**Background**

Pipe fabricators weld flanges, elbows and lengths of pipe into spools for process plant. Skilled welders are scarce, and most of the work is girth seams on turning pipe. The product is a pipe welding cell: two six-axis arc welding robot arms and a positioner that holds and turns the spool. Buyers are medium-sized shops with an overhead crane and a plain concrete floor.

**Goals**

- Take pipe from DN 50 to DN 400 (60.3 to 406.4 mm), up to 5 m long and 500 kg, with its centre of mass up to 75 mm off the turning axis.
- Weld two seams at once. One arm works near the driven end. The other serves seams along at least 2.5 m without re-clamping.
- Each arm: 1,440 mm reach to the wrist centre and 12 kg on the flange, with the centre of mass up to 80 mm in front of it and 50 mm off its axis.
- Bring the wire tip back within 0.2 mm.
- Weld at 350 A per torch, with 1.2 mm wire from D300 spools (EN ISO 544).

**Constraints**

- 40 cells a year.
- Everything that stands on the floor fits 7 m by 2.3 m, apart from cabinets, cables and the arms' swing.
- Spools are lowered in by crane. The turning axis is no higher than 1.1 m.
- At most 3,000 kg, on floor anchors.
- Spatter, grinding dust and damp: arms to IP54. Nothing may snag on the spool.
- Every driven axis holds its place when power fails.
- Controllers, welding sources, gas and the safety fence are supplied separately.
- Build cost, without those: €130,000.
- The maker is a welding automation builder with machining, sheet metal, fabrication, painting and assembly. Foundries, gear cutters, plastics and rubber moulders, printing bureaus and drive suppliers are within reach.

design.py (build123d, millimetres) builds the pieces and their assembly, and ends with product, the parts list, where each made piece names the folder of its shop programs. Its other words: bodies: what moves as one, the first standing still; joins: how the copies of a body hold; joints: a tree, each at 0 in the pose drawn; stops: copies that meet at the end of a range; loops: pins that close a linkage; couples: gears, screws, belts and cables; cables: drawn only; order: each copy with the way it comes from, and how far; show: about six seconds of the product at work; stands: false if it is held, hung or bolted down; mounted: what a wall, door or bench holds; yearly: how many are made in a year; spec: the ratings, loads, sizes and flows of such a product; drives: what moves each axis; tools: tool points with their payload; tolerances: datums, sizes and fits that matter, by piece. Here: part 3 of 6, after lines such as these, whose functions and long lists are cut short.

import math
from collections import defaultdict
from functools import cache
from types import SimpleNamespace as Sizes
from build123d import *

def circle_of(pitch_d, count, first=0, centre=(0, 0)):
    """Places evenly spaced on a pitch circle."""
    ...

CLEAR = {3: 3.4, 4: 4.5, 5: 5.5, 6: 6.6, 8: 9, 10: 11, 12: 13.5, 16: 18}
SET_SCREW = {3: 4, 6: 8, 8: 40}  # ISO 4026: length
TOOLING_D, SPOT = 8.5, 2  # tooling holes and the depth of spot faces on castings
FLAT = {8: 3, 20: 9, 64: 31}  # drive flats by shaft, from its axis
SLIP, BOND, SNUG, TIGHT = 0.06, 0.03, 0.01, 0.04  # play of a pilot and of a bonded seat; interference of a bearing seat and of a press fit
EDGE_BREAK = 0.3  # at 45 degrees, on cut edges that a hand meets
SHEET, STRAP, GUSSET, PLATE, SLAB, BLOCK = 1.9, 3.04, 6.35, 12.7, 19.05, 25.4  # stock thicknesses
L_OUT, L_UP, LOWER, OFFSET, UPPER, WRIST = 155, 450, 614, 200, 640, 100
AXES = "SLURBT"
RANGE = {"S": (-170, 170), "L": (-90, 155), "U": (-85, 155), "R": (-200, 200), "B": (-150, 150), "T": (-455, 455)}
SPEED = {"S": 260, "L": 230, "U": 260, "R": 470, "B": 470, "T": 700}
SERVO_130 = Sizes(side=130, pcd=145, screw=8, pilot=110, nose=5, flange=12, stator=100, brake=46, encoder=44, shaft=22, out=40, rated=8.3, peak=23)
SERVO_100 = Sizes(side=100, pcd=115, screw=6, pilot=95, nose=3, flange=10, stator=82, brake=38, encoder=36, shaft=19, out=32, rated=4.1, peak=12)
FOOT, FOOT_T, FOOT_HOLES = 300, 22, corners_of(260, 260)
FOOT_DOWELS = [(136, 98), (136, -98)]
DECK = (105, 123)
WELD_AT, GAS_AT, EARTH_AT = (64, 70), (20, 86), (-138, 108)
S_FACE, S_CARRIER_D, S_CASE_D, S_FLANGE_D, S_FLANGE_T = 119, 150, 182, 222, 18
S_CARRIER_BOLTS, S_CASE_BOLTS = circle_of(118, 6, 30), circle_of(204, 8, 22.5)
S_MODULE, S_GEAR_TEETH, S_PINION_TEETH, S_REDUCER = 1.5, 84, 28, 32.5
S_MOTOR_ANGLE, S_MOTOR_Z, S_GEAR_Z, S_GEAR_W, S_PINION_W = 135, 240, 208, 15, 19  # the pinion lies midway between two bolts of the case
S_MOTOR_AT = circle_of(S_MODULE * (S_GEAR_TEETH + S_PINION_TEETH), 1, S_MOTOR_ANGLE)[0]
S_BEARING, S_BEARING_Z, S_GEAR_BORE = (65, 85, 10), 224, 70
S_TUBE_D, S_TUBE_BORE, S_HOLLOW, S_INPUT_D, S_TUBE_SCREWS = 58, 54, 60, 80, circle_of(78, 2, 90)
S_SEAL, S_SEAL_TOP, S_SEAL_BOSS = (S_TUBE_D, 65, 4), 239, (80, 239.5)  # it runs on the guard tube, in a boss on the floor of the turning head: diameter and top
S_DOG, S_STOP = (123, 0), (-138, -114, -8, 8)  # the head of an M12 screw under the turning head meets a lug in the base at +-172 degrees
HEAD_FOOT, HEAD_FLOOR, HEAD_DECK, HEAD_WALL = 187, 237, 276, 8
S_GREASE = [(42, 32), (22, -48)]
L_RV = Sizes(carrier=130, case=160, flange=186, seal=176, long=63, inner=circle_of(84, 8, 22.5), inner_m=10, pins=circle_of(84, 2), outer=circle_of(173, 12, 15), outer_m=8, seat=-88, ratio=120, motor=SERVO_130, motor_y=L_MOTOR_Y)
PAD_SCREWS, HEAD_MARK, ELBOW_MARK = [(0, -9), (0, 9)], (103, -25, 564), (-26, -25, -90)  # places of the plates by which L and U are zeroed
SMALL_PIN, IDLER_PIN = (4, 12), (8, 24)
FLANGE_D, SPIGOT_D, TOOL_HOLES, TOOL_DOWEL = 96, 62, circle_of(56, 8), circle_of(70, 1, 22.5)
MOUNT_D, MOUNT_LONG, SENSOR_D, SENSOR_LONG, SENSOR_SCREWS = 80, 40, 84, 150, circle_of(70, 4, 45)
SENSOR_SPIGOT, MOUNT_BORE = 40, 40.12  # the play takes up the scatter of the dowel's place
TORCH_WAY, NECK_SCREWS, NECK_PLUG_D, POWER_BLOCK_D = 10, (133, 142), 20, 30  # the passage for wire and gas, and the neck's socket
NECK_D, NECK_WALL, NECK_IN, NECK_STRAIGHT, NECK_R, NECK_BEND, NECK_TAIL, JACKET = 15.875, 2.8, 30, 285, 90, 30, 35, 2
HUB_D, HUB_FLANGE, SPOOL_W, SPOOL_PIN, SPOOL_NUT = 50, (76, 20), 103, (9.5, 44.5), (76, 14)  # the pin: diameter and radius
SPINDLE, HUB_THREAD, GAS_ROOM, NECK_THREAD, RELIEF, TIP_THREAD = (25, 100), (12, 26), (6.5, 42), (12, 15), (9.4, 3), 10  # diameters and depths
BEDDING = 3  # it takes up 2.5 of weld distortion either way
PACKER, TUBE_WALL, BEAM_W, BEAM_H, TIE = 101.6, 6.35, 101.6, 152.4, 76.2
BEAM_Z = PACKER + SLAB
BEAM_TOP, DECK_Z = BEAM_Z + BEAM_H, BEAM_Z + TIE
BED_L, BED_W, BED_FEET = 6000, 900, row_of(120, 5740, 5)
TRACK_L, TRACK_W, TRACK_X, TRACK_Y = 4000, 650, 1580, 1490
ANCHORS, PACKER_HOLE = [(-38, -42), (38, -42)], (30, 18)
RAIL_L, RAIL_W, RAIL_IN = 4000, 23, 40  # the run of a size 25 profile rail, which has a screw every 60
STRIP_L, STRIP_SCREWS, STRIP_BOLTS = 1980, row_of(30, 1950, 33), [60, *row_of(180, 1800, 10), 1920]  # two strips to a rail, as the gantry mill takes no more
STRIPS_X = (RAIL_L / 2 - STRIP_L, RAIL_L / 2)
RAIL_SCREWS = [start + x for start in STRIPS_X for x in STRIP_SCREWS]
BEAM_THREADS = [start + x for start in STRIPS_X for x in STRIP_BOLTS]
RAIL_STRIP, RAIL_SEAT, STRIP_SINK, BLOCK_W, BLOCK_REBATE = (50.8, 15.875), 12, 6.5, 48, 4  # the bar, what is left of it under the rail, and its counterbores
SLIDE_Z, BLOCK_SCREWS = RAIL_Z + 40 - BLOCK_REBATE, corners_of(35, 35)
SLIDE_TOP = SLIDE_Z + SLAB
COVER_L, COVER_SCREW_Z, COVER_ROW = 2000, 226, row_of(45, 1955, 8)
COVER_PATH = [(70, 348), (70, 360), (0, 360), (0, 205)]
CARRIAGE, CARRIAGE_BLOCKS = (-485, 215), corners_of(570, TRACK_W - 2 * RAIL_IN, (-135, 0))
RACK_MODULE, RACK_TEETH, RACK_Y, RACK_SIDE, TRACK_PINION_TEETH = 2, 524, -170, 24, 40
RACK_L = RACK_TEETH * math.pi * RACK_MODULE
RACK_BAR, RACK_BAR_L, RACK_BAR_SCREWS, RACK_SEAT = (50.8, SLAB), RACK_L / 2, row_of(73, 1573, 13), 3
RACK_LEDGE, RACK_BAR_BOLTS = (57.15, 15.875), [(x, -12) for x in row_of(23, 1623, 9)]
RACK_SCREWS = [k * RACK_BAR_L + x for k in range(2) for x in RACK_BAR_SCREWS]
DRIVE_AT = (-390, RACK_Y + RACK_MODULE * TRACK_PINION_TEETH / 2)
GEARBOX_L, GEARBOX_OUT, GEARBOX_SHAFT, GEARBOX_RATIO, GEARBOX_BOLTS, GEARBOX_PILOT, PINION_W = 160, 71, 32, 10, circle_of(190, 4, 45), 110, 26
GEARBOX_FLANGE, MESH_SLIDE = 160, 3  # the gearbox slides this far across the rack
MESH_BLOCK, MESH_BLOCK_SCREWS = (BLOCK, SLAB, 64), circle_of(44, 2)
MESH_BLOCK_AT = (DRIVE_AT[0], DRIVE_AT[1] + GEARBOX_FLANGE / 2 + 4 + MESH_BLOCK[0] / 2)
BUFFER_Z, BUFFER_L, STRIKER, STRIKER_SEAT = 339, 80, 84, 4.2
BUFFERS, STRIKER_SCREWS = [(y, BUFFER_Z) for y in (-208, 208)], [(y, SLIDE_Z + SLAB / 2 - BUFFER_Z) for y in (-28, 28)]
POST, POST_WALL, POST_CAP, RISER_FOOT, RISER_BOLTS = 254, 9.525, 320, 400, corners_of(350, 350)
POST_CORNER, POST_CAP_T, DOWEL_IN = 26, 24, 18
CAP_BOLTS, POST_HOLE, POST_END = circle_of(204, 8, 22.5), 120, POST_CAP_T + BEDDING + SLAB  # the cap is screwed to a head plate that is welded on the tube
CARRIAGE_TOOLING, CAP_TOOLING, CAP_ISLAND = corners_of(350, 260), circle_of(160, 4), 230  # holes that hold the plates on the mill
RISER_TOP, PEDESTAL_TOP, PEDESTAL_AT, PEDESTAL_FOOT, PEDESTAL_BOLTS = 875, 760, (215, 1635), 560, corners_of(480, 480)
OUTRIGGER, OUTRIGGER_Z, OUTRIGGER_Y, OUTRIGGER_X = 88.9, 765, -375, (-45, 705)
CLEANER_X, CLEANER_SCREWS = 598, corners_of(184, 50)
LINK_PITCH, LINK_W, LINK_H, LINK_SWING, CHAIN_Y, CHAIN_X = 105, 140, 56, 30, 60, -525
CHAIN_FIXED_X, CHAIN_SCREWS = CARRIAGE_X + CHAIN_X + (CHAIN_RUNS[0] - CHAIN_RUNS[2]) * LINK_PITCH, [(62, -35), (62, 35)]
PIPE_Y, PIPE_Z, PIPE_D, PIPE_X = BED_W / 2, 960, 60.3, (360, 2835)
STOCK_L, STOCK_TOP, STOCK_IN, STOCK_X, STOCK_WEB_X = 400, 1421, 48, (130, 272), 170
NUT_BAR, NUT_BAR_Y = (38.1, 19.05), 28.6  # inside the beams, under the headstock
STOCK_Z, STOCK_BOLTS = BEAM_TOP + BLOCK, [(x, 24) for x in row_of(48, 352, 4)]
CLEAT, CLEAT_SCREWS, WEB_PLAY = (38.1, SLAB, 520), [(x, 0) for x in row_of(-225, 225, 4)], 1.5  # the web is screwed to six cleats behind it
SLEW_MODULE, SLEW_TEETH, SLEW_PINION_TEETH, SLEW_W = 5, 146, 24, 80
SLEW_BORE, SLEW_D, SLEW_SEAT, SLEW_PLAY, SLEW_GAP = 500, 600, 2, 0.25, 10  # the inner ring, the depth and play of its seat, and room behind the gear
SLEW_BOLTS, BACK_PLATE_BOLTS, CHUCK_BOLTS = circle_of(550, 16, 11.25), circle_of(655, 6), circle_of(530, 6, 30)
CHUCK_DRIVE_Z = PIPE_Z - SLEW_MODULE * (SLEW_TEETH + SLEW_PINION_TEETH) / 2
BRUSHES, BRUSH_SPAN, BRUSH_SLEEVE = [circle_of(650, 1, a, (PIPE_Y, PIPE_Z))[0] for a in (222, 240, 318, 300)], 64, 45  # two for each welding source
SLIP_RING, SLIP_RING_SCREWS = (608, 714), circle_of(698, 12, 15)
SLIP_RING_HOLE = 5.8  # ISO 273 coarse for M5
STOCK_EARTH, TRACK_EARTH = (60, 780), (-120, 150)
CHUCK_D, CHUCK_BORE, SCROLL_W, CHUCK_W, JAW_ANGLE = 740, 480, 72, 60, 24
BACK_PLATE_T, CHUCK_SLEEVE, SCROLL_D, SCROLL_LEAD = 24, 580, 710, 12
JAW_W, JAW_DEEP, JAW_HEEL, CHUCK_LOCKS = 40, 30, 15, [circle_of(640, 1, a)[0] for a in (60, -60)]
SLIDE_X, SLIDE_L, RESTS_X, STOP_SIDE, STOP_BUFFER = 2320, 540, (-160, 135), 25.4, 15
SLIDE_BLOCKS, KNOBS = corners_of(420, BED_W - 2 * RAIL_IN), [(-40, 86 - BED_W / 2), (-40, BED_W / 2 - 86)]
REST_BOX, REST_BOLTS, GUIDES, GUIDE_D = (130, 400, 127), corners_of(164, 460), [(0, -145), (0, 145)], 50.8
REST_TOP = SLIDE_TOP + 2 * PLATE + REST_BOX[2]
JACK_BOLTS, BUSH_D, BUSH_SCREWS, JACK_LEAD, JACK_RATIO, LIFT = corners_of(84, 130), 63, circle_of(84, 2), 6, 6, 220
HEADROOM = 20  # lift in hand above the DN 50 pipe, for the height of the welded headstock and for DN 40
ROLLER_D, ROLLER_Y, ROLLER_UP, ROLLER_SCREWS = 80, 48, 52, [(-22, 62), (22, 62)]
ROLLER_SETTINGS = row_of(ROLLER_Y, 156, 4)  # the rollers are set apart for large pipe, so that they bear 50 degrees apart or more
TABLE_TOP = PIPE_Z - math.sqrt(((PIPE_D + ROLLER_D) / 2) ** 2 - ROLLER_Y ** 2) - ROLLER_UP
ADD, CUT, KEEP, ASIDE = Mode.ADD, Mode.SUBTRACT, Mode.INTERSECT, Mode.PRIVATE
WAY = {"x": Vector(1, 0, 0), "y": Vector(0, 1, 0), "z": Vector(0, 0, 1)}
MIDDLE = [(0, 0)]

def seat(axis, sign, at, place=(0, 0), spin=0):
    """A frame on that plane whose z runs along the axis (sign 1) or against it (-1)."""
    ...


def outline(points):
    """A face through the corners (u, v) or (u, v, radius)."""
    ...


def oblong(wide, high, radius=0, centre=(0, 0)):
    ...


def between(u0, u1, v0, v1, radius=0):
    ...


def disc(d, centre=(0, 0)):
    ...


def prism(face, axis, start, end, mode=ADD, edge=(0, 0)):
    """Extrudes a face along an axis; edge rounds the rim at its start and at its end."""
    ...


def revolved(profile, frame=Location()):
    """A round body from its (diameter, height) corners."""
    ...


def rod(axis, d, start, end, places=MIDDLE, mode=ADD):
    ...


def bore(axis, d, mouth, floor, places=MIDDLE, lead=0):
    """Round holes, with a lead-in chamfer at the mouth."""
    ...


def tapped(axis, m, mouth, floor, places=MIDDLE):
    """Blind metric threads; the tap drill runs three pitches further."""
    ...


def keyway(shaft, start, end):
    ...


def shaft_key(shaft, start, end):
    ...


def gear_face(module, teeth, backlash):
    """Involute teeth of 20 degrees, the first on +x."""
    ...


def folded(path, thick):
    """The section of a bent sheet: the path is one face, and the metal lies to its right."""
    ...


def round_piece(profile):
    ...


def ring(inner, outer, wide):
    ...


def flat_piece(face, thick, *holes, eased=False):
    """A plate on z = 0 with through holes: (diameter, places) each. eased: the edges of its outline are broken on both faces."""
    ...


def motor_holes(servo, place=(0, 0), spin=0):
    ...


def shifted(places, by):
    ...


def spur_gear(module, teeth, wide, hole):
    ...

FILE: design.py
def make_spool_hub():
    """For a D300 wire spool (EN ISO 544): bore 50.5, drive hole 10 at radius 44.5. It is all plastic, and insulates the spool from the arm."""
    (flange, face), (pin, radius), hole, brake = HUB_FLANGE, SPOOL_PIN, SPINDLE[0] + 0.2, SPINDLE[1]
    end = face + SPOOL_W + SPOOL_NUT[1]
    with BuildPart() as hub:
        add(revolved([(hole, 6), (56, 6), (56, face - 6), (flange, face - 6), (flange, face), (HUB_D, face), (HUB_D, end - 1), (HUB_D - 2, end), (38, end), (38, brake), (hole, brake)]))
        prism(between(HUB_D / 2, radius + 9, -9, 9, 8), "z", face - 6, face)
        prism(disc(pin, (radius, 0)), "z", face, face + 16, edge=(0, 2))
    return hub.part


def make_spool_nut():
    d, high = SPOOL_NUT
    with BuildPart() as nut:
        add(revolved([(HUB_D, 0), (d, 0), (d, high, 3), (HUB_D, high)]))
        bore("z", 10, 3, high, circle_of(d + 4, 12))  # finger grips
    return nut.part


def make_conduit_fitting():
    """All plastic: the wire is live back to its spool."""
    with BuildPart() as fitting:
        add(revolved([(4, -10), (12, -10), (12, 0), (16, 0), (16, 34), (4, 34)]))
        prism(outline(circle_of(22, 6)) - disc(4), "z", 0, 8)
    return fitting.part


def make_torch_mount():
    """z = 0 is the face of the tool flange."""
    with BuildPart() as mount:
        add(revolved([(SPIGOT_D + 0.6, -1.8), (MOUNT_D, -1.8), (MOUNT_D, MOUNT_LONG), (MOUNT_BORE + 1, MOUNT_LONG), (MOUNT_BORE, MOUNT_LONG - 0.5), (MOUNT_BORE, 0), (SPIGOT_D, 0), (SPIGOT_D, -1.5)]))
        bore("z", CLEAR[4], MOUNT_LONG, 0, TOOL_HOLES[::2])
        bore("z", 8, MOUNT_LONG, 23, TOOL_HOLES[::2])
        tapped("z", 4, MOUNT_LONG, MOUNT_LONG - 12, SENSOR_SCREWS)
        bore("z", SMALL_PIN[0], MOUNT_LONG, -1.8, TOOL_DOWEL)  # a dowel at each end clocks it to the flange and to the sensor
    return mount.part


def make_shock_sensor():
    with BuildPart() as sensor:
        add(revolved([(28, -3), (SENSOR_SPIGOT - SLIP, -3), (SENSOR_SPIGOT - SLIP, 0), (SENSOR_D, 0), (SENSOR_D, 16), (SENSOR_D - 3, 18), (SENSOR_D, 20), (SENSOR_D, 40), (SENSOR_D - 6, 46), (28, 46)]))
        bore("z", CLEAR[4], 46, 0, SENSOR_SCREWS)
        bore("z", 8, 46, 30, SENSOR_SCREWS)
        bore("z", SMALL_PIN[0], 0, 8, TOOL_DOWEL)
    return sensor.part

def make_sensor_boot():
    """The sensor's sprung nose under its bellows, which insulates the power block from the housing."""
    folds, floor = [(58 - 2 * k - 6 * (k % 2), 46 + 7 * k) for k in range(7)], SENSOR_LONG - NECK_IN - 8
    with BuildPart() as boot:
        add(revolved([(20, -3), (28, -3), (28, 46), *folds, (46, 112), (36, 126), (38, 128), (38, SENSOR_LONG - 1), (32, SENSOR_LONG + 2), (22, SENSOR_LONG + 2), (22, SENSOR_LONG),
                      (POWER_BLOCK_D, SENSOR_LONG), (POWER_BLOCK_D, floor), (20, floor)]))
        bore("x", CLEAR[6], 20, 0, [(0, z) for z in NECK_SCREWS])
    return boot.part


def plug_section(play=0):
    return (disc(NECK_PLUG_D + play) - between(-NECK_PLUG_D, -FLAT[NECK_PLUG_D], -NECK_PLUG_D, NECK_PLUG_D)).face()


def make_power_block():
    """The torch cable ends in a swivel on its stem. Two screws press the neck's flat onto the flat of its socket, which clocks the neck and carries the current."""
    floor = SENSOR_LONG - NECK_IN
    with BuildPart() as block:
        add(revolved([(TORCH_WAY, -3), (20, -3), (20, floor - 8), (POWER_BLOCK_D, floor - 8), (POWER_BLOCK_D, SENSOR_LONG), (TORCH_WAY, SENSOR_LONG)]))
        prism(plug_section(SLIP), "z", SENSOR_LONG, floor, CUT)
        bore("x", 6, POWER_BLOCK_D / 2, 0, [(0, z) for z in NECK_SCREWS])
    return block.part


def make_neck_plug():
    hole = NECK_D + 0.1
    with BuildPart() as plug:
        add(revolved([(hole, 0), (NECK_PLUG_D - 1, 0), (NECK_PLUG_D, 0.5), (NECK_PLUG_D, NECK_IN), (hole + 0.6, NECK_IN), (hole, NECK_IN - 0.3)]))
        prism(plug_section(1), "z", 0, NECK_IN, KEEP)
    return plug.part


def neck_end():
    """The frame at the tip of the neck, which starts up z and bends toward -y."""
    return Pos(0, -NECK_R, NECK_STRAIGHT) * Rot(NECK_BEND, 0, 0) * Pos(0, NECK_R, NECK_TAIL)


def neck_tube(inner, outer, start, short):
    section = (disc(outer) - disc(inner)).face()
    prism(section, "z", start, NECK_STRAIGHT)
    revolve(Pos(0, 0, NECK_STRAIGHT) * section, Axis((0, -NECK_R, NECK_STRAIGHT), (1, 0, 0)), NECK_BEND)
    add(prism(section, "z", -NECK_TAIL, -short, ASIDE).moved(neck_end()))


def make_torch_neck():
    with BuildPart() as neck:
        neck_tube(NECK_D - 2 * NECK_WALL, NECK_D, 0, 0)
        add(prism(disc(NECK_THREAD[0]), "z", -NECK_THREAD[1], 0, ASIDE).moved(neck_end()), mode=CUT)
    return neck.part


def make_neck_jacket():
    """It covers the live tube from the sensor's nose to the nozzle's insulator."""
    with BuildPart() as jacket:
        neck_tube(NECK_D + 0.1, NECK_D + 2 * JACKET, NECK_IN, 2)
    return jacket.part


def make_nozzle_insulator():
    return round_piece([(16 - TIGHT, -2), (22, -2), (22, 0), (19, 0), (19, 15), (18, 16), (16 - TIGHT, 16)])


def make_gas_diffuser():
    """It screws into the neck, turned by a bar through its gas holes."""
    stem, end = NECK_THREAD[0], 1 - NECK_THREAD[1]
    with BuildPart() as diffuser:
        add(revolved([(GAS_ROOM[0], end), (stem - 2, end), (stem, end + 1), (stem, -RELIEF[1]), (RELIEF[0], -RELIEF[1]), (RELIEF[0], 0), (16, 0), (16, 15), (15, 16), (13, 16), (13, 42), (6, 42), (6, 42 - TIP_THREAD), (5, 42 - TIP_THREAD),
                      (5, GAS_ROOM[1] + end), (GAS_ROOM[0], GAS_ROOM[1] + end)]))
        bore("x", 3.5, -6.5, 6.5, [(0, 24)])
    return diffuser.part


def make_contact_tip():
    return round_piece([(1.3, -8), (6, -8), (6, 0), (8, 0), (8, 24), (5, 32), (1.3, 32)])


def make_gas_nozzle():
    """Its slit sleeve springs onto the insulator, and it is pulled off by hand to change the tip."""
    with BuildPart() as nozzle:
        add(revolved([(20, 0), (21, 0), (21, 11), (24, 12), (24, 22), (23, 23), (23, 58), (19, 76), (16, 76), (19.1, 58), (19.1, 5), (19 - TIGHT, 4), (19 - TIGHT, 1)]))
        for slit in (oblong(30, 1), oblong(1, 30)):
            prism(slit, "z", 0, 10, CUT)
    return nozzle.part


# ================================================================ beds
def box_tube(wide, high, long, wall=TUBE_WALL, corner=1.5 * TUBE_WALL):
    """A hollow section along x, centred on it."""
    with BuildPart() as tube:
        prism(oblong(wide, high, corner), "x", 0, long)
        prism(oblong(wide - 2 * wall, high - 2 * wall, corner - wall), "x", 0, long, CUT)
    return tube.part


def cover_screws(start):
    return [(start + k * COVER_L + x, COVER_SCREW_Z) for k in range(2) for x in COVER_ROW]


def make_bed_beam(side):
    """side: -1 for the front beam, 1 for the rear one."""
    with BuildPart() as beam:
        add(box_tube(BEAM_W, BEAM_H, BED_L))
        bore("y", 6, side * BEAM_W / 2, 0, shifted(cover_screws(BED_L - RAIL_L), (0, -BEAM_Z - BEAM_H / 2)))
        bore("z", CLEAR[12], BEAM_H / 2, 0, [(x, side * (BEAM_W / 2 - y)) for x, y in STOCK_BOLTS])
        bore("z", 6, BEAM_H / 2, 0, [(BED_L - RAIL_L + x, side * (BEAM_W / 2 - RAIL_IN)) for x in BEAM_THREADS])
    return beam.part


def make_nut_bar():
    with BuildPart() as bar:
        prism(oblong(*NUT_BAR), "x", 0, STOCK_L)
        bore("z", 12, NUT_BAR[1] / 2, -NUT_BAR[1] / 2, shifted(STOCK_BOLTS, (0, -NUT_BAR_Y)))
    return bar.part


def make_track_beam():
    with BuildPart() as beam:
        add(box_tube(BEAM_W, BEAM_H, TRACK_L))
        bore("y", 6, -BEAM_W / 2, 0, shifted(cover_screws(0), (0, -BEAM_Z - BEAM_H / 2)))
        bore("z", 6, BEAM_H / 2, 0, [(x, RAIL_IN - BEAM_W / 2) for x in BEAM_THREADS])
    return beam.part


def make_bed_end_beam():
    return box_tube(BEAM_W, BEAM_H, BED_W - 2 * BEAM_W)


def make_cross_tie(bed_wide):
    return box_tube(TIE, TIE, bed_wide - 2 * BEAM_W)


BED_DECK_L = (BED_L - 2 * BEAM_W) / 3


def make_bed_deck():
    return flat_piece(oblong(BED_DECK_L - 1, BED_W - 2 * BEAM_W - 1), STRAP)


def make_track_deck():
    anchor = (CHAIN_FIXED_X - TRACK_X - TRACK_L / 4, CHAIN_Y)
    return flat_piece(oblong(TRACK_L / 2 - 1, TRACK_W - 2 * BEAM_W - 1), STRAP, (CLEAR[6], shifted(CHAIN_SCREWS, anchor)))


def make_bed_end_cap():
    return flat_piece(oblong(BED_W, BEAM_H, 10), STRAP, eased=True)


def make_track_end_plate():
    half, top, low = TRACK_W / 2, 380, DECK_Z + STRAP
    return flat_piece(outline([(-half, BEAM_Z), (half, BEAM_Z), (half, top, 6), (165, top, 6), (165, low, 10), (-165, low, 10), (-165, top, 6), (-half, top, 6)]), SLAB, (12, BUFFERS), (6, [TRACK_EARTH]), eased=True)


def make_buffer():
    """A pair takes the 175 J of the carriage at full speed, and 260 J more from a drive that goes on pushing."""
    return round_piece([(0, -18), (12, -18), (12, 0), (80, 0), (80, BUFFER_L, 12), (0, BUFFER_L)])


def make_foot_plate():
    return flat_piece(outline([(-65, -70, 14), (65, -70, 14), (65, 90), (-65, 90)]), SLAB, (CLEAR[16], ANCHORS))


def make_foot_gusset():
    return flat_piece(outline([(0, 0), (0, 70), (-8, 70), (-56, 10), (-56, 0)]), PLATE)


def make_packer():
    with BuildPart() as packer:
        add(box_tube(PACKER, PACKER, 100))
        bore("z", CLEAR[16], PACKER / 2, 0, [PACKER_HOLE])
        bore("z", CLEAR[16], -PACKER / 2, 0, [PACKER_HOLE])  # for the floor anchor
    return packer.part


def rail_seat():
    return between(0, STRIP_L, -RAIL_W / 2, RAIL_STRIP[0] / 2)


def make_rail_strip():
    """Set screws in the rail's threads level it over its bedding, against a straightedge on the shoulder and a gauge from the strip opposite.
    The beam is drilled and tapped through it."""
    top, face, bolts = RAIL_STRIP[1] / 2, RAIL_SEAT - RAIL_STRIP[1] / 2, [(x, 0) for x in STRIP_BOLTS]
    with BuildPart() as strip:
        prism(oblong(*RAIL_STRIP), "x", 0, STRIP_L)
        prism(rail_seat(), "z", top, face, CUT)
        bore("z", 6, face, -top, [(x, 0) for x in STRIP_SCREWS])
        bore("z", CLEAR[6], face, -top, bolts)
        bore("z", 11, face, face - STRIP_SINK, bolts)
    return strip.part


def make_strip_bedding():
    return flat_piece(between(0, STRIP_L, -RAIL_STRIP[0] / 2, RAIL_STRIP[0] / 2), BEDDING, (CLEAR[6], [(x, 0) for x in STRIP_BOLTS]))


def rail_section(play=0):
    half = [(RAIL_W / 2 + play, 0), (RAIL_W / 2 + play, 7 + play), (8.5 + play, 10 + play), (8.5 + play, 14 - play), (RAIL_W / 2 + play, 17 - play), (RAIL_W / 2 + play, 22 + play)]
    return outline(half + [(-y, z) for y, z in half[::-1]])


def make_rail():
    with BuildPart() as rail:
        prism(rail_section(), "x", STRIPS_X[0], STRIPS_X[1] + STRIP_L)
        bore("z", 7, 22, 0, [(x, 0) for x in RAIL_SCREWS])
        bore("z", 11, 22, 13, [(x, 0) for x in RAIL_SCREWS])
    return rail.part


def make_guide_block():
    with BuildPart() as block:
        prism(between(-BLOCK_W / 2, BLOCK_W / 2, 5.5, 40, 1), "x", -42, 42)
        prism(rail_section(0.03), "x", -42, 42, CUT)
        bore("z", 6, 40, 32, BLOCK_SCREWS)
    return block.part


def make_rail_cover():
    with BuildPart() as cover:
        prism(folded(COVER_PATH, SHEET), "x", 0.5, COVER_L - 0.5)
        rims = cover.faces().filter_by(Axis.X) + cover.faces().filter_by(Axis.Z).sort_by(Axis.Z)[:2]
        chamfer([edge for edge in rims.edges() if edge.length > SHEET + EDGE_BREAK], EDGE_BREAK)
        bore("y", 7, 0, -SHEET, [(x, COVER_SCREW_Z) for x in COVER_ROW])
    return cover.part


# ================================================================ track
def block_screws(blocks):
    return [place for block in blocks for place in shifted(BLOCK_SCREWS, block)]


RACK_SCREW_Y = RACK_MODULE - RACK_SIDE + 9
RACK_LEDGE_Y, RACK_BAR_Y = (BEAM_W - TRACK_W / 2 + RACK_LEDGE[0] - bar[0] / 2 for bar in (RACK_LEDGE, RACK_BAR))


def rack_seat():
    return between(0, RACK_BAR_L, RACK_Y + RACK_MODULE - RACK_SIDE - RACK_BAR_Y, RACK_BAR[0] / 2)


def make_rack_bar():
    """The rack's back lies against the milled shoulder, which is set parallel to the front rail with a dial gauge on a guide block."""
    top = RACK_BAR[1] / 2
    with BuildPart() as bar:
        prism(oblong(*RACK_BAR), "x", 0, RACK_BAR_L)
        prism(rack_seat(), "z", top, top - RACK_SEAT, CUT)
        bore("z", 6, top - RACK_SEAT, -top, [(x, RACK_Y + RACK_SCREW_Y - RACK_BAR_Y) for x in RACK_BAR_SCREWS])
        bore("z", CLEAR[6], top, -top, RACK_BAR_BOLTS)
    return bar.part


def make_rack_ledge():
    """Welded to the beam, and then drilled and tapped through the rack bar."""
    with BuildPart() as ledge:
        prism(oblong(*RACK_LEDGE), "x", 0, RACK_BAR_L)
        bore("z", 6, RACK_LEDGE[1] / 2, -RACK_LEDGE[1] / 2, shifted(RACK_BAR_BOLTS, (0, RACK_BAR_Y - RACK_LEDGE_Y)))
    return ledge.part


def make_rack_bedding():
    return flat_piece(between(0, RACK_BAR_L, -RACK_BAR[0] / 2, RACK_BAR[0] / 2), BEDDING, (CLEAR[6], RACK_BAR_BOLTS))


def make_rack():
    """The pitch line is the x axis, and the rack starts in the middle of a gap."""
    pitch, lean, m = math.pi * RACK_MODULE, math.tan(math.radians(20)), RACK_MODULE
    teeth = [((k + 0.5) * pitch + side * (pitch / 4 - y * lean), y) for k in range(RACK_TEETH) for side, y in ((-1, -1.25 * m), (-1, m), (1, m), (1, -1.25 * m))]
    with BuildPart() as rack:
        prism(outline([(0, m - RACK_SIDE), (0, -1.25 * m), *teeth, (RACK_L, -1.25 * m), (RACK_L, m - RACK_SIDE)]), "z", 0, RACK_SIDE)
        bore("z", 7, RACK_SIDE, 0, [(x, RACK_SCREW_Y) for x in RACK_SCREWS])
        bore("z", 11, RACK_SIDE, RACK_SIDE - 7, [(x, RACK_SCREW_Y) for x in RACK_SCREWS])
    return rack.part


def block_seats(start, end, bed_wide):
    """Rebates for the guide blocks: the front one is the datum, the rear one has play."""
    inner = bed_wide / 2 - RAIL_IN - BLOCK_W / 2
    return [between(start, end, -bed_wide / 2, -inner), between(start, end, inner - 1, bed_wide / 2)]


def gearbox_slot():
    """Its flanks guide the gearbox's pilot and take the driving force."""
    return oblong(GEARBOX_PILOT, GEARBOX_PILOT + MESH_SLIDE, GEARBOX_PILOT / 2, DRIVE_AT)


def make_carriage_plate():
    half = TRACK_W / 2 - 12
    with BuildPart() as plate:
        add(flat_piece(between(*CARRIAGE, -half, half, 10), SLAB, (CLEAR[6], block_screws(CARRIAGE_BLOCKS)), (16, RISER_BOLTS), (10, shifted(GEARBOX_BOLTS, DRIVE_AT)), eased=True))
        for rebate in block_seats(*CARRIAGE, TRACK_W):
            prism(rebate, "z", 0, BLOCK_REBATE, CUT)
        prism(gearbox_slot(), "z", 0, SLAB, CUT)
        bore("z", 8, SLAB, 0, shifted(MESH_BLOCK_SCREWS, MESH_BLOCK_AT))
        for end, sign in zip(CARRIAGE, (1, -1)):
            tapped("x", 8, end, end + 18 * sign, [screw for y, z in BUFFERS for screw in shifted(STRIKER_SCREWS, (y, z - SLIDE_Z))])
        bore("z", TOOLING_D, SLAB, 0, CARRIAGE_TOOLING)
    return plate.part


def make_mesh_block():
    """Its screw pushes the gearbox toward the rack until 0.05 of backlash is left at the tightest place, and takes the separating force."""
    wide, high, long = MESH_BLOCK
    with BuildPart() as block:
        prism(oblong(wide, high), "x", -long / 2, long / 2)
        bore("z", CLEAR[8], high / 2, -high / 2, MESH_BLOCK_SCREWS)
        bore("y", 8, wide / 2, -wide / 2)
    return block.part


def make_striker():
    """It meets the whole face of a buffer."""
    with BuildPart() as striker:
        add(flat_piece(oblong(STRIKER, STRIKER, 10), PLATE, (CLEAR[8], STRIKER_SCREWS)))
        bore("z", 14, PLATE, STRIKER_SEAT, STRIKER_SCREWS)
    return striker.part


def make_gearbox_case():
    """A planetary gearbox: its mounting face is z = 0, the output points up and the motor hangs below."""
    with BuildPart() as case:
        prism(oblong(GEARBOX_FLANGE, GEARBOX_FLANGE, 12), "z", 0, -15)
        rod("z", 124, -15, 40 - GEARBOX_L)
        prism(oblong(130, 130, 14), "z", 55 - GEARBOX_L, -GEARBOX_L)
        add(revolved([(0, 0), (GEARBOX_PILOT - SLIP, 0), (GEARBOX_PILOT - SLIP, 7), (GEARBOX_PILOT - 2, 8), (0, 8)]))
        add(revolved([(0, 8), (40.1, 8), (40.1, -19.9), (90.1, -19.9), (90.1, -70.1), (44.1, -70.1), (44.1, 9.9 - GEARBOX_L), (36, 9.9 - GEARBOX_L), (36, 6 - GEARBOX_L), (SERVO_130.pilot, 6 - GEARBOX_L), (SERVO_130.pilot, -GEARBOX_L), (0, -GEARBOX_L)]), mode=CUT)
        for place in GEARBOX_BOLTS:
            prism(oblong(CLEAR[10] + MESH_SLIDE, CLEAR[10], CLEAR[10] / 2, place), "z", 0, -15, CUT)
        bore("z", 8, -GEARBOX_L, 18 - GEARBOX_L, motor_holes(SERVO_130))
    return case.part


def make_gearbox_output():
    with BuildPart() as shaft:
        add(revolved([(0, -70), (90, -70), (90, -20), (40, -20), (40, GEARBOX_OUT - PINION_W), (GEARBOX_SHAFT - 0.02, GEARBOX_OUT - PINION_W), (GEARBOX_SHAFT - 0.02, GEARBOX_OUT - 1), (0, GEARBOX_OUT - 1)]))
        shaft_key(GEARBOX_SHAFT, GEARBOX_OUT - PINION_W + 2, GEARBOX_OUT - 3)
        bore("z", 12, GEARBOX_OUT, GEARBOX_OUT - 28)
    return shaft.part


def make_gearbox_input():
    with BuildPart() as sun:
        rod("z", 44, -70.5, 10 - GEARBOX_L)
        bore("z", SERVO_130.shaft, 10 - GEARBOX_L, 42 - GEARBOX_L)
        keyway(SERVO_130.shaft, 10 - GEARBOX_L, 42 - GEARBOX_L)
    return sun.part


def make_track_pinion():
    return spur_gear(RACK_MODULE, TRACK_PINION_TEETH, PINION_W, GEARBOX_SHAFT)


def make_pinion_washer():
    return flat_piece(disc(46), GUSSET, (CLEAR[12], MIDDLE))


def make_riser_foot():
    return flat_piece(oblong(RISER_FOOT, RISER_FOOT, 12), BLOCK, (CLEAR[16], RISER_BOLTS), (120, MIDDLE), eased=True)


def make_riser_post():
    return box_tube(POST, POST, RISER_TOP - SLIDE_TOP - BLOCK - POST_END, POST_WALL, POST_CORNER)


def make_post_head():
    return flat_piece(oblong(POST, POST, POST_CORNER), SLAB, (12, CAP_BOLTS), (POST_HOLE, MIDDLE))


def make_cap_bedding():
    return flat_piece(oblong(POST, POST, POST_CORNER), BEDDING, (CLEAR[12], CAP_BOLTS), (POST_HOLE, MIDDLE))


def make_post_cap():
    """Faced, tapped and bored as a loose plate; its middle, under the hollow of the base, stays as rolled."""
    with BuildPart() as cap:
        add(flat_piece(oblong(POST_CAP, POST_CAP, 12), POST_CAP_T, (16, FOOT_HOLES), eased=True))
        rod("z", CAP_ISLAND, POST_CAP_T, BLOCK)
        bore("z", POST_HOLE, BLOCK, 0)
        bore("z", CLEAR[12], BLOCK, 0, CAP_BOLTS)
        bore("z", TOOLING_D, BLOCK, 0, CAP_TOOLING)
        bore("z", 12, POST_CAP_T, POST_CAP_T - DOWEL_IN, FOOT_DOWELS)
    return cap.part


def make_pedestal_foot():
    return flat_piece(oblong(PEDESTAL_FOOT, PEDESTAL_FOOT, 12), BLOCK, (CLEAR[16], PEDESTAL_BOLTS), (120, MIDDLE), eased=True)


def make_pedestal_post():
    return box_tube(POST, POST, PEDESTAL_TOP - PACKER - BLOCK - POST_END, POST_WALL, POST_CORNER)


def make_outrigger_stub():
    return box_tube(OUTRIGGER, OUTRIGGER, -OUTRIGGER_Y - OUTRIGGER / 2 - POST / 2)


def make_outrigger():
    with BuildPart() as tube:
        add(box_tube(OUTRIGGER, OUTRIGGER, OUTRIGGER_X[1] - OUTRIGGER_X[0]))
        bore("z", 6, OUTRIGGER / 2, 0, shifted(CLEANER_SCREWS, (CLEANER_X - OUTRIGGER_X[0], 0)))
    return tube.part


def make_outrigger_cap():
    return flat_piece(oblong(OUTRIGGER, OUTRIGGER, 10), STRAP)


def make_torch_cleaner():
    """A nozzle reamer and wire cutter on its valve cabinet."""
    with BuildPart() as cleaner:
        prism(oblong(206, 100, 6), "z", 0, 8)
        prism(oblong(150, 110, 4), "z", 8, 385, edge=(0, 3))
        prism(between(-120, 70, 55, 170, 6), "z", 150, 335, edge=(3, 3))
        prism(between(75, 165, 0, 150, 6), "z", 135, 320, edge=(3, 3))
        bore("z", CLEAR[6], 0, 8, CLEANER_SCREWS)
    return cleaner.part


def make_cleaner_head():
    with BuildPart() as head:
        prism(between(-60, 60, 62, 160, 8), "z", 335, 400, edge=(0, 4))
        rod("z", 44, 400, 440, [(-10, 110)])
        rod("x", 26, -170, -60, [(110, 380)])
        add(revolved([(0, 400), (10, 400), (10, 490), (32, 496), (32, 520, 10), (0, 520)], Pos(36, 140)))
        bore("z", 26, 440, 405, [(-10, 110)])
    return head.part


def chain_cheeks(x, inner):
    """The paired cheeks at one end of a drag chain link: the inner ones carry pins, the outer ones their eyes."""
    half, root = LINK_H / 2, -40 if x else 40
    cheek = outline([(x + root, -half), (x + root, half), (x - math.copysign(half, root), half, half), (x - math.copysign(half, root), -half, half)])
    for side in (-1, 1):
        edge = side * LINK_W / 2
        if inner:
            prism(cheek, "y", edge - side * 12, edge - side * 6.2)
            rod("y", 19.7, edge - side * 7, edge, [(x, 0)])
        else:
            prism(cheek, "y", edge - side * 6, edge)
            bore("y", 20, edge, edge - side * 6, [(x, 0)])


def chain_sides(start, end, pivots):
    for side in (-1, 1):
        prism(between(start, end, -LINK_H / 2, LINK_H / 2) - [disc(LINK_H + 1, (x, 0)) for x in pivots], "y", side * (LINK_W / 2 - 12), side * LINK_W / 2)


def make_chain_link():
    with BuildPart() as link:
        chain_sides(10.5, LINK_PITCH - 10.5, (0, LINK_PITCH))
        chain_cheeks(0, False)
        chain_cheeks(LINK_PITCH, True)
        for z in (-1, 1):
            prism(oblong(46, 5, 1.5, (LINK_PITCH / 2, z * (LINK_H / 2 - 2.5))), "y", 1 - LINK_W / 2, LINK_W / 2 - 1)
            prism(oblong(84, 3, 1, (LINK_PITCH / 2, z * (LINK_H / 2 - 3))), "y", 13 - LINK_W / 2, LINK_W / 2 - 13)
    return link.part


def make_chain_end(inner):
    with BuildPart() as end:
        chain_sides(32, 85, [0])
        chain_cheeks(0, inner)
        bore("y", 40, -LINK_W, LINK_W, [(20, -LINK_H / 2), (20, LINK_H / 2)])  # a pivoting bracket
        prism(between(36, 85, -LINK_W / 2, LINK_W / 2), "z", -LINK_H / 2 - 0.5, 5.5 - LINK_H / 2)
        bore("z", CLEAR[6], -LINK_H, 0, CHAIN_SCREWS)
    return end.part


def make_chain_bracket():
    return flat_piece(between(CHAIN_X + 30, -POST / 2, CHAIN_Y - 70, CHAIN_Y + 52), PLATE, (6, shifted(CHAIN_SCREWS, (CHAIN_X, CHAIN_Y))), eased=True)


# ================================================================ positioner
def stock_bolts():
    return STOCK_BOLTS + [(x, BED_W - y) for x, y in STOCK_BOLTS]


def make_headstock_sole():
    return flat_piece(between(0, STOCK_L, 0, BED_W, 4), BLOCK, (CLEAR[12], stock_bolts()), (6, [STOCK_EARTH]), eased=True)


def make_headstock_side():
    (back, front), top = STOCK_X, STOCK_TOP - PLATE
    return flat_piece(outline([(50, STOCK_Z), (354, STOCK_Z), (354, 372), (front, 690), (front, top), (back, top), (back, 690), (50, 372)]), PLATE, eased=True)


def make_headstock_top():
    return flat_piece(between(*STOCK_X, STOCK_IN, BED_W - STOCK_IN), PLATE, eased=True)


def brush_turn(place):
    """The holder's flange lies along the slip ring."""
    return math.degrees(math.atan2(place[1] - PIPE_Z, place[0] - PIPE_Y)) + 90


def brush_screws():
    return [screw for brush in BRUSHES for screw in circle_of(BRUSH_SPAN, 2, brush_turn(brush), brush)]


def cleat_places():
    """The middle and the turn of each cleat, seen along the pipe: on the sole, under the top, and two up each side."""
    side, low, high = STOCK_IN + PLATE + CLEAT[0] / 2, STOCK_Z + CLEAT[0] / 2, STOCK_TOP - PLATE - CLEAT[0] / 2
    return [((PIPE_Y, z), 0) for z in (low, high)] + [((y, z), 90) for y in (side, BED_W - side) for z in (low + CLEAT[2] / 2, high - CLEAT[2] / 2)]


def web_screws():
    return [screw for place, turn in cleat_places() for screw in shifted([hole[::-1] if turn else hole for hole in CLEAT_SCREWS], place)]


def make_web_cleat():
    wide, thick, long = CLEAT
    with BuildPart() as cleat:
        prism(oblong(wide, thick), "x", -long / 2, long / 2)
        bore("z", CLEAR[10], thick / 2, -thick / 2, CLEAT_SCREWS)
    return cleat.part


def make_web_bedding():
    return flat_piece(oblong(CLEAT[2], CLEAT[0]), BEDDING, (CLEAR[10], CLEAT_SCREWS))


def make_headstock_web():
    """The slewing ring's seat and the gearbox's bore are milled in one holding. It stands on the sole, and is not welded."""
    axis, drive, edge = (PIPE_Y, PIPE_Z), (PIPE_Y, CHUCK_DRIVE_Z), STOCK_IN + PLATE + WEB_PLAY
    with BuildPart() as web:
        add(flat_piece(between(edge, BED_W - edge, STOCK_Z, STOCK_TOP - PLATE - WEB_PLAY), BLOCK,
                       (SLEW_BORE, [axis]), (GEARBOX_PILOT, [drive]), (10, shifted(GEARBOX_BOLTS, drive)),
                       (BRUSH_SLEEVE + 2, BRUSHES), (6, brush_screws())))
        bore("z", CLEAR[12], 0, BLOCK, shifted(SLEW_BOLTS, axis))
        tapped("z", 10, 0, 16, web_screws())
        rod("z", SLEW_D, BLOCK, BLOCK - SLEW_SEAT, [axis], CUT)
    return web.part


def make_brush_insulator():
    """z = 0 lies on the back of the headstock's web. Only this sleeve touches the web and the screws, so the work lead has no way through the bearing.
    It ends flush with the web's face, 4.2 short of the button heads on the slip ring."""
    with BuildPart() as sleeve:
        rod("z", BRUSH_SLEEVE, -22, BLOCK)
        prism(oblong(BRUSH_SPAN + 16, BRUSH_SLEEVE + 4, 12), "z", -8, 0)
        bore("z", 39, -22, BLOCK)
        bore("z", CLEAR[6], -8, 0, circle_of(BRUSH_SPAN, 2))
    return sleeve.part


def make_brush_holder():
    return round_piece([(0, -36), (20, -36), (20, -22), (39, -22), (39, BLOCK - 1), (32.1, BLOCK - 1), (32.1, -10), (0, -10)])


def make_return_brush():
    """The holder's spring presses it on the slip ring; it carries 175 A, 22 A a cm2."""
    face = BLOCK + SLEW_GAP - STRAP
    return round_piece([(0, -10), (32, -10), (32, face), (0, face)])


def make_slip_ring():
    return flat_piece(disc(SLIP_RING[1]), STRAP, (SLIP_RING[0], MIDDLE), (SLIP_RING_HOLE, SLIP_RING_SCREWS))


def make_slewing_inner_ring():
    d = SLEW_D - SLEW_PLAY
    with BuildPart() as inner:
        add(revolved([(SLEW_BORE, -SLEW_SEAT), (d - 1, -SLEW_SEAT), (d, 0.5 - SLEW_SEAT), (d, 4), (SLEW_D, 5), (SLEW_D, 28), (SLEW_D + 24, 40), (SLEW_D, 52), (SLEW_D, SLEW_W - 10), (SLEW_BORE, SLEW_W - 10)]))
        bore("z", 12, -SLEW_SEAT, 30, SLEW_BOLTS)
    return inner.part


def make_slewing_gear_ring():
    d = SLEW_D + SLIP
    with BuildPart() as outer:
        prism(gear_face(SLEW_MODULE, SLEW_TEETH, 0.3), "z", SLEW_GAP, 56)
        rod("z", 700, 56, SLEW_W)
        add(revolved([(0, 0), (d + 0.2, 0), (d + 0.2, 28), (d + 24.2, 40), (d + 0.2, 52), (d + 0.2, SLEW_W - 8), (d, SLEW_W - 8), (d, SLEW_W), (0, SLEW_W)]), mode=CUT)
        bore("z", 12, SLEW_W, SLEW_W - 28, BACK_PLATE_BOLTS)
        bore("z", 5, SLEW_GAP, SLEW_GAP + 12, SLIP_RING_SCREWS)
    return outer.part


def make_chuck_pinion():
    return spur_gear(SLEW_MODULE, SLEW_PINION_TEETH, PINION_W, GEARBOX_SHAFT)


def make_chuck_back_plate():
    """z = 0 lies on the gear ring. Its spigot centres it there, and its recess centres the chuck."""
    with BuildPart() as plate:
        add(revolved([(CHUCK_BORE, -6), (SLEW_D - 2, -6), (SLEW_D, -5), (SLEW_D, 0), (SCROLL_D, 0), (SCROLL_D, BACK_PLATE_T), (CHUCK_BORE, BACK_PLATE_T)]))
        bore("z", CHUCK_SLEEVE + SLIP, BACK_PLATE_T, BACK_PLATE_T - 4, lead=1)
        bore("z", CLEAR[12], BACK_PLATE_T, 0, BACK_PLATE_BOLTS)
        bore("z", 20, BACK_PLATE_T, BACK_PLATE_T - 13, BACK_PLATE_BOLTS)
        bore("z", 12, BACK_PLATE_T, -6, CHUCK_BOLTS)
    return plate.part


def make_chuck_scroll():
    """It turns freely on the body's sleeve, between body and back plate. The spiral on its face drives the racks under the jaws; their teeth are not drawn"""
    hole, back, front, face = CHUCK_SLEEVE + 0.3, BACK_PLATE_T + 0.2, SCROLL_W - 0.2, SCROLL_W + CHUCK_W - JAW_DEEP - 0.2
    with BuildPart() as scroll:
        add(revolved([(hole, back), (SCROLL_D + 2, back), (SCROLL_D + 2, 8), (CHUCK_D + 10, 8), (CHUCK_D + 10, 36), (CHUCK_D - 16, 36), (CHUCK_D - 16, front), (SCROLL_D, front), (SCROLL_D, face), (hole, face)]))
        for k in range(4):  # handles
            prism(Rot(0, 0, 90 * k + 6) * between(CHUCK_D / 2 - 12, CHUCK_D / 2 + 100, -22, 22, 12), "z", 14, 30)
    return scroll.part


def jaw_section(play=0):
    """The jaw is grooved on both sides for the tongues of its slot."""
    half = [(JAW_W / 2 + play, -JAW_DEEP - play), (JAW_W / 2 + play, play - 18), (JAW_W / 2 - 6 + play, play - 18), (JAW_W / 2 - 6 + play, -8 - play), (JAW_W / 2 + play, -8 - play), (JAW_W / 2 + play, 50)]
    return outline(half + [(-y, z) for y, z in half[::-1]])


def make_chuck_body():
    """Its sleeve reaches through the scroll to the back plate, and the mounting screws pass inside the sleeve."""
    foot, groove = BACK_PLATE_T - 4 - SCROLL_W, CHUCK_W - JAW_DEEP + 1
    with BuildPart() as chuck:
        add(revolved([(CHUCK_BORE, foot), (CHUCK_SLEEVE, foot), (CHUCK_SLEEVE, groove), (SCROLL_D + 2, groove), (SCROLL_D + 2, 0), (CHUCK_D, 0), (CHUCK_D, CHUCK_W, 4), (CHUCK_BORE, CHUCK_W, 4)]))
        slot = prism(jaw_section(0.05), "x", 200, 400, ASIDE)
        add([slot.moved(Pos(0, 0, CHUCK_W) * Rot(0, 0, 120 * k)) for k in range(3)], mode=CUT)
        bore("z", CLEAR[12], foot, CHUCK_W, CHUCK_BOLTS)
        bore("z", 20, CHUCK_W, CHUCK_W - 13, CHUCK_BOLTS)
        bore("z", 12, CHUCK_W, groove, CHUCK_LOCKS)
        add([prism(disc(16, (0, CHUCK_W / 2)) - disc(7, (0, CHUCK_W / 2)), "x", CHUCK_D / 2 - 1, CHUCK_D / 2 + 6, ASIDE).moved(Rot(0, 0, 30 + 60 * k)) for k in range(6)])  # heads of the grease plugs
    return chuck.part


def make_chuck_jaw():
    """Its heel meets the chuck's bore when it is wide open."""
    tip = PIPE_D / 2
    with BuildPart() as jaw:
        prism(outline([(tip, -JAW_DEEP), (375, -JAW_DEEP), (375, 10), (270, 10), (270, 26), (150, 26), (150, 44), (tip, 44)]), "y", -JAW_W, JAW_W)
        prism(jaw_section(), "x", 0, 400, KEEP)
        prism(between(tip, tip + JAW_HEEL, -JAW_DEEP - 16, -JAW_DEEP), "y", -JAW_W / 2, JAW_W / 2)
    return jaw.part


LOCK_STEM = 40


def make_scroll_lock():
    """A tommy screw whose tip bears on the scroll."""
    with BuildPart() as lock:
        add(revolved([(0, 0), (12, 0), (12, LOCK_STEM), (22, LOCK_STEM), (22, LOCK_STEM + 20, 3), (0, LOCK_STEM + 20)]))
        prism(disc(10, (0, LOCK_STEM + 10)), "y", -45, 45, edge=(3, 3))
    return lock.part


def make_pipe():
    return ring(PIPE_D - 7.8, PIPE_D, PIPE_X[1] - PIPE_X[0])


def rest_ways(x=0):
    return [(GUIDE_D + 9, shifted(GUIDES, (x, 0))), (56, [(x, 0)])]


def make_rest_slide():
    with BuildPart() as plate:
        add(flat_piece(oblong(SLIDE_L, BED_W - 24, 10), SLAB, (CLEAR[6], block_screws(SLIDE_BLOCKS)), (10, KNOBS), *[hole for x in RESTS_X for hole in [(10, shifted(REST_BOLTS, (x, 0))), *rest_ways(x)]], eased=True))
        for rebate in block_seats(-SLIDE_L / 2, SLIDE_L / 2, BED_W):
            prism(rebate, "z", 0, BLOCK_REBATE, CUT)
    return plate.part


def make_slide_stop():
    with BuildPart() as stop:
        prism(oblong(STOP_SIDE, STOP_SIDE), "x", 0, 74)
        bore("z", 6, STOP_SIDE / 2, -STOP_SIDE / 2, [(SLIDE_Z + SLAB / 2 - BEAM_TOP, 0)])
    return stop.part


def make_slide_buffer():
    return round_piece([(0, -18), (6, -18), (6, 0), (20, 0), (20, STOP_BUFFER, 2), (0, STOP_BUFFER)])


KNOB_STEM = 100


def make_star_knob():
    with BuildPart() as knob:
        add(revolved([(0, 0), (10, 0), (10, KNOB_STEM), (20, KNOB_STEM), (22, KNOB_STEM + 14), (56, KNOB_STEM + 18), (56, KNOB_STEM + 32, 5), (0, KNOB_STEM + 32)]))
        bore("z", 18, KNOB_STEM + 10, KNOB_STEM + 32, circle_of(62, 6))
    return knob.part


def make_rest_sole():
    return flat_piece(oblong(200, 500, 6), PLATE, (CLEAR[10], REST_BOLTS), *rest_ways(), eased=True)


def make_rest_side():
    return flat_piece(oblong(REST_BOX[1], REST_BOX[2]), GUSSET)

def make_rest_end():
    return flat_piece(oblong(REST_BOX[0] - 2 * GUSSET, REST_BOX[2]), GUSSET)


def make_rest_lid():
    return flat_piece(oblong(*REST_BOX[:2]), PLATE, (BUSH_D, GUIDES), (56, MIDDLE), (8, JACK_BOLTS), (6, [place for guide in GUIDES for place in shifted(BUSH_SCREWS, guide)]), eased=True)


def make_guide_bush():
    with BuildPart() as bush:
        add(revolved([(GUIDE_D + 0.08, -70), (BUSH_D - 2, -70), (BUSH_D - SLIP, -69), (BUSH_D - SLIP, 0), (100, 0), (100, 10), (66, 10), (66, 24), (GUIDE_D + 0.08, 24)]))
        bore("z", CLEAR[6], 0, 10, BUSH_SCREWS)
    return bush.part


def make_guide_post():
    """Its tapped end is faced square, as that face alone lines it up with its bush."""
    with BuildPart() as post:
        rod("z", GUIDE_D, 0, 410)
        tapped("z", 12, 0, 24)
    return post.part


def roller_screws():
    return [(x, side * (setting + y)) for side in (-1, 1) for setting in ROLLER_SETTINGS for x, y in ROLLER_SCREWS]


def make_rest_table():
    with BuildPart() as table:
        add(flat_piece(oblong(150, 470, 6), SLAB, (CLEAR[12], GUIDES + MIDDLE), (10, roller_screws()), eased=True))
        bore("z", 20, SLAB, SLAB - 12.5, GUIDES + MIDDLE)
    return table.part


JACK_H, WORM_AT = 100, (48, 45)
JACK_TOP = TABLE_TOP - SLAB - REST_TOP


def make_jack_housing():
    with BuildPart() as jack:
        prism(oblong(106, 152, 8), "z", 0, 14)
        add(revolved([(0, 14), (92, 14), (92, 72, 6), (56, 78), (52, JACK_H), (0, JACK_H)]))
        rod("x", 42, -30, 30, [WORM_AT])
        bore("z", 30.1, 0, JACK_H)
        bore("z", 69, WORM_AT[1] - 12.1, WORM_AT[1] + 12.1)
        bore("x", 16.1, -30, 30, [WORM_AT])
        bore("x", 28.1, -20.1, 20.1, [WORM_AT])
        bore("z", CLEAR[8], 0, 14, JACK_BOLTS)
    return jack.part


def make_jack_screw():
    """Tr 30 x 6, with its head above and a stop collar below."""
    return round_piece([(0, -HEADROOM - 14), (44, -HEADROOM - 14), (44, -HEADROOM), (30, -HEADROOM), (30, JACK_H + LIFT), (60, JACK_H + LIFT), (60, JACK_TOP), (12, JACK_TOP), (12, JACK_TOP - 26), (0, JACK_TOP - 26)])


def make_jack_nut():
    """The worm wheel, whose bore is the nut."""
    return ring(30.1, 67.8, 24)


def make_jack_worm():
    return round_piece([(0, -34), (16, -34), (16, -20), (28, -20), (28, 20), (16, 20), (16, 100), (0, 100)])


def make_handwheel():
    with BuildPart() as wheel:
        add(revolved([(16 - TIGHT, 0), (34, 0), (34, 14), (96, 18), (96, 12, 4), (124, 12, 7), (124, 30, 7), (96, 30, 4), (96, 24), (16 - TIGHT, 24)]))
        bore("z", 26, 0, 30, circle_of(66, 3, 60))
        add(revolved([(0, 28), (12, 28), (18, 80, 6), (0, 80)], Pos(55, 0)))
    return wheel.part


def make_roller_bracket():
    with BuildPart() as bracket:
        prism(between(-52, 52, -40, 160, 4), "z", 0, 10)
        for side in (-1, 1):
            prism(outline([(-36, 10), (130, 10), (130, 34), (26, ROLLER_UP + 24, 16), (-36, ROLLER_UP + 24, 20)]), "x", side * 36, side * 52)
        rod("x", 20, -58, 58, [(0, ROLLER_UP)])
        bore("z", CLEAR[10], 0, 10, ROLLER_SCREWS)
    return bracket.part


def make_roller():
    return round_piece([(20.1, -35.8), (ROLLER_D, -35.8, 4), (ROLLER_D, 35.8, 4), (20.1, 35.8)])


# ================================================================ where each copy stands, what holds it, and the order of assembly
PLACES, BODIES = defaultdict(list), defaultdict(list, frame=[])
JOINS, JOINTS, COUPLES, DRIVES, TOOLS, STOPS, LOOPS, CABLES, FLOWS, ORDER = ([] for _ in range(10))
X, Y, Z = WAY.values()


class Link:
    """A body and the frame in which its pieces are placed."""

    def __init__(self, body, frame):
        self.body, self.frame = body, frame

    def moved(self, place):
        return Link(self.body, self.frame * place)

    def at(self, *point):
        return list((self.frame * Pos(*point)).position)

    def way(self, direction):
        return list((self.frame * Pos(direction)).position - self.frame.position)

    def copy(self, piece, place=Location()):
        PLACES[piece].append(self.frame * place)
        BODIES[self.body].append(f"{piece}-{len(PLACES[piece])}")
        return BODIES[self.body][-1]

    def joint(self, name, body, frame, axis=Z, kind="hinge", **words):
        """The next body, on a joint through the origin of its frame."""
        link = Link(body, self.frame * frame)
        JOINTS.append({"name": name, "type": kind, "on": self.body, "moves": body, "at": link.at(0, 0, 0), "axis": link.way(axis), **words})
        return link

    def spindle(self, name, frame):
        return self.joint(name, name, frame)

    def put(self, steps, copies, way=Z, travel=120, **words):
        steps.append({"put": copies, "from": self.way(way), "travel": travel, **words} if steps else {"put": copies})
        return copies

    def fit(self, steps, piece, place=Location(), way=Z, travel=120, **joins):
        """One copy, in a step of its own; press=, weld= and so on name what it is joined to."""
        copy, = self.put(steps, [self.copy(piece, place)], way, travel)
        JOINS.extend([copy, other, kind] for kind, others in joins.items() for other in ([others] if isinstance(others, str) else others))
        return copy

    def mount(self, steps, name, group, way=Z, travel=300):
        steps.append({"group": name, "steps": group})
        self.put(steps, ["@" + name], way, travel)

    def screws(self, steps, m, long, axis, sign, at, places=MIDDLE, more=2, beside=None):
        """Cap screws whose heads bear on a level; sign is the side they come from, after a move from beside if there is one."""
        copies, out = [self.copy(f"Screw M{m}x{long}", seat(axis, sign, at, place)) for place in places], WAY[axis] * sign
        if beside:
            steps.append({"put": copies, "path": [self.way(out * (long + more)), self.way(beside)]})
        else:
            self.put(steps, copies, out, long + more)

    def set_screw(self, steps, m, tip, z):
        """It comes in along x until its tip bears."""
        self.fit(steps, f"Set screw M{m}", seat("x", 1, tip + SET_SCREW[m], (0, z)), X, 24)

    def via(self, point, direction):
        return [self.body, self.at(*point), self.way(Vector(direction).normalized())]


def cable(d, *through, finish="black rubber"):
    CABLES.append({"d": d, "finish": finish, "through": list(through)})


def couple(follows, drive, between, **words):
    COUPLES.append({"follows": follows, "drive": drive, "between": list(between), **words})


def servo_motor(steps, link, name, servo, place, spin=0):
    """A motor whose shaft points along z of its place."""
    case, rotor = link.moved(place), link.spindle(f"{name} rotor", place * Rot(0, 0, spin))
    parts = [(rotor if part == "rotor" else case).copy(f"Servo {servo.side} {part}") for part in ("stator", "rotor", "brake", "encoder")]
    case.put(steps, parts, -Z, 80)
    return Sizes(case=case, rotor=rotor, stator=parts[0], shaft=parts[1], servo=servo)


def drive(joint, motor, ratio, efficiency, speed, limit=(math.inf, math.inf), **words):
    """limit: the rated and peak torque that the reducer or the gears bear."""
    rated, peak = (round(min(torque * ratio * efficiency, most)) for torque, most in zip((motor.servo.rated, motor.servo.peak), limit))
    DRIVES.append({"joint": joint, "by": [motor.stator, motor.shaft], "rated": rated, "peak": peak, "speed": speed, "brake": True, **words})


def bearing(steps, name, housing, shaft, place, way):
    outer = housing.copy(f"{name} outer ring", place)
    inner = Link(shaft.body, housing.frame).copy(f"{name} inner ring", place)
    return housing.put(steps, [outer, inner], way)


def arm_links(n, base, pose):
    """The controller keeps the arm off its riser and the outrigger, and with a torch
    cable through the wrist it keeps R within 150 degrees, B between -135 and 90, and T within 210."""
    s, l, u, r, b, t = pose
    frames = [("head", Rot(0, 0, s), Z), ("lower", Pos(L_OUT, 0, L_UP) * Rot(0, l, 0), Y), ("elbow", Pos(0, 0, LOWER) * Rot(0, -u, 0), -Y),
              ("upper", Pos(0, 0, OFFSET) * Rot(r, 0, 0), X), ("wrist", Pos(UPPER, 0, 0) * Rot(0, -b, 0), -Y), ("flange", Pos(WRIST, 0, 0) * Rot(t, 0, 0), X)]
    arm, link = Sizes(n=n, base=base), base
    for letter, angle, (name, frame, axis) in zip(AXES, pose, frames):
        link = link.joint(f"{letter}{n}", f"{name} {n}", frame, axis, range=[end - angle for end in RANGE[letter]])
        setattr(arm, name, link)
    return arm


def fit_pad(steps, pad):
    pad.fit(steps, "Stop pad")
    pad.screws(steps, 5, 10, "z", 1, STRAP, PAD_SCREWS)


def fit_base_and_head(steps, arm):
    base, head, name, group, sleeved, geared = arm.base, arm.head, f"S{arm.n}", [], [], []
    base.fit(steps, "Base")
    base.fit(steps, "Earth lug", Pos(*EARTH_AT, FOOT_T))
    base.screws(steps, 6, 12, "z", 1, FOOT_T + 1, [EARTH_AT])
    arm.head_casting = head.fit(group, "Turning head")
    head.fit(group, "S seal", seat("z", -1, S_SEAL_TOP), -Z, press=arm.head_casting)
    centre = head.spindle(f"{name} centre gear", Pos(0, 0, S_FACE))
    sleeve = centre.fit(sleeved, "S reducer input")  # it comes loose with the reducer, and stands on the press table to take the gear and the bearing
    gear = centre.fit(sleeved, "S centre gear", Pos(0, 0, S_GEAR_Z - S_FACE), press=sleeve)
    outer, inner = bearing(sleeved, "S bearing", head, centre, Pos(0, 0, S_BEARING_Z), Z)
    JOINS.extend([[inner, sleeve, "press"], [outer, arm.head_casting, "glue"]])  # the outer ring slides in with anaerobic retaining compound, so that no force passes the balls
    head.mount(group, f"{name} input", sleeved, -Z)
    _, carrier = head.put(group, [head.copy("S reducer case", Pos(0, 0, S_FACE)), base.copy("S reducer carrier", Pos(0, 0, S_FACE))], -Z)
    head.screws(group, 10, 35, "z", -1, HEAD_FOOT - S_FLANGE_T, S_CASE_BOLTS)
    head.screws(group, 12, 25, "z", -1, HEAD_FOOT, [S_DOG])
    head.screws(group, 6, 8, "z", 1, HEAD_FLOOR, S_GREASE)
    fit_pad(group, head.moved(Pos(*HEAD_MARK) * Rot(0, 0, 90)))
    arm.s_motor = motor = servo_motor(geared, head, name, SERVO_100, seat("z", -1, S_MOTOR_Z, S_MOTOR_AT, -S_MOTOR_ANGLE))
    end = SERVO_100.out + 1
    pinion = motor.rotor.fit(geared, "S pinion", Pos(0, 0, end - S_PINION_W))
    motor.rotor.fit(geared, "Shaft washer", Pos(0, 0, end))
    motor.rotor.screws(geared, 6, 16, "z", 1, end + STRAP)
    head.mount(group, f"{name} motor", geared, Z, 400)
    motor.case.screws(group, 6, 18, "z", -1, -SERVO_100.flange, motor_holes(SERVO_100))
    arm.l_motor = fit_cycloidal(group, f"L{arm.n}", L_RV, head, arm.head_casting, (L_OUT, L_UP), arm.lower, (0, 0), (600, 1500))  # before the head stands on the S bearings
    base.mount(steps, f"head {arm.n}", group)
    base.screws(steps, 10, 30, "z", -1, DECK[0], S_CARRIER_BOLTS)
    base.fit(steps, "S guard tube", Pos(0, 0, DECK[0]), -Z, 300)
    base.screws(steps, 5, 12, "z", -1, DECK[0] - 5, S_TUBE_SCREWS)
    couple(centre.body, name, (sleeve, carrier), ratio=S_REDUCER, unit=True)
    couple(motor.rotor.body, centre.body, (pinion, gear), ratio=S_GEAR_TEETH / S_PINION_TEETH)
    drive(name, motor, S_REDUCER * S_GEAR_TEETH / S_PINION_TEETH, 0.8, SPEED["S"], (490, 1225))
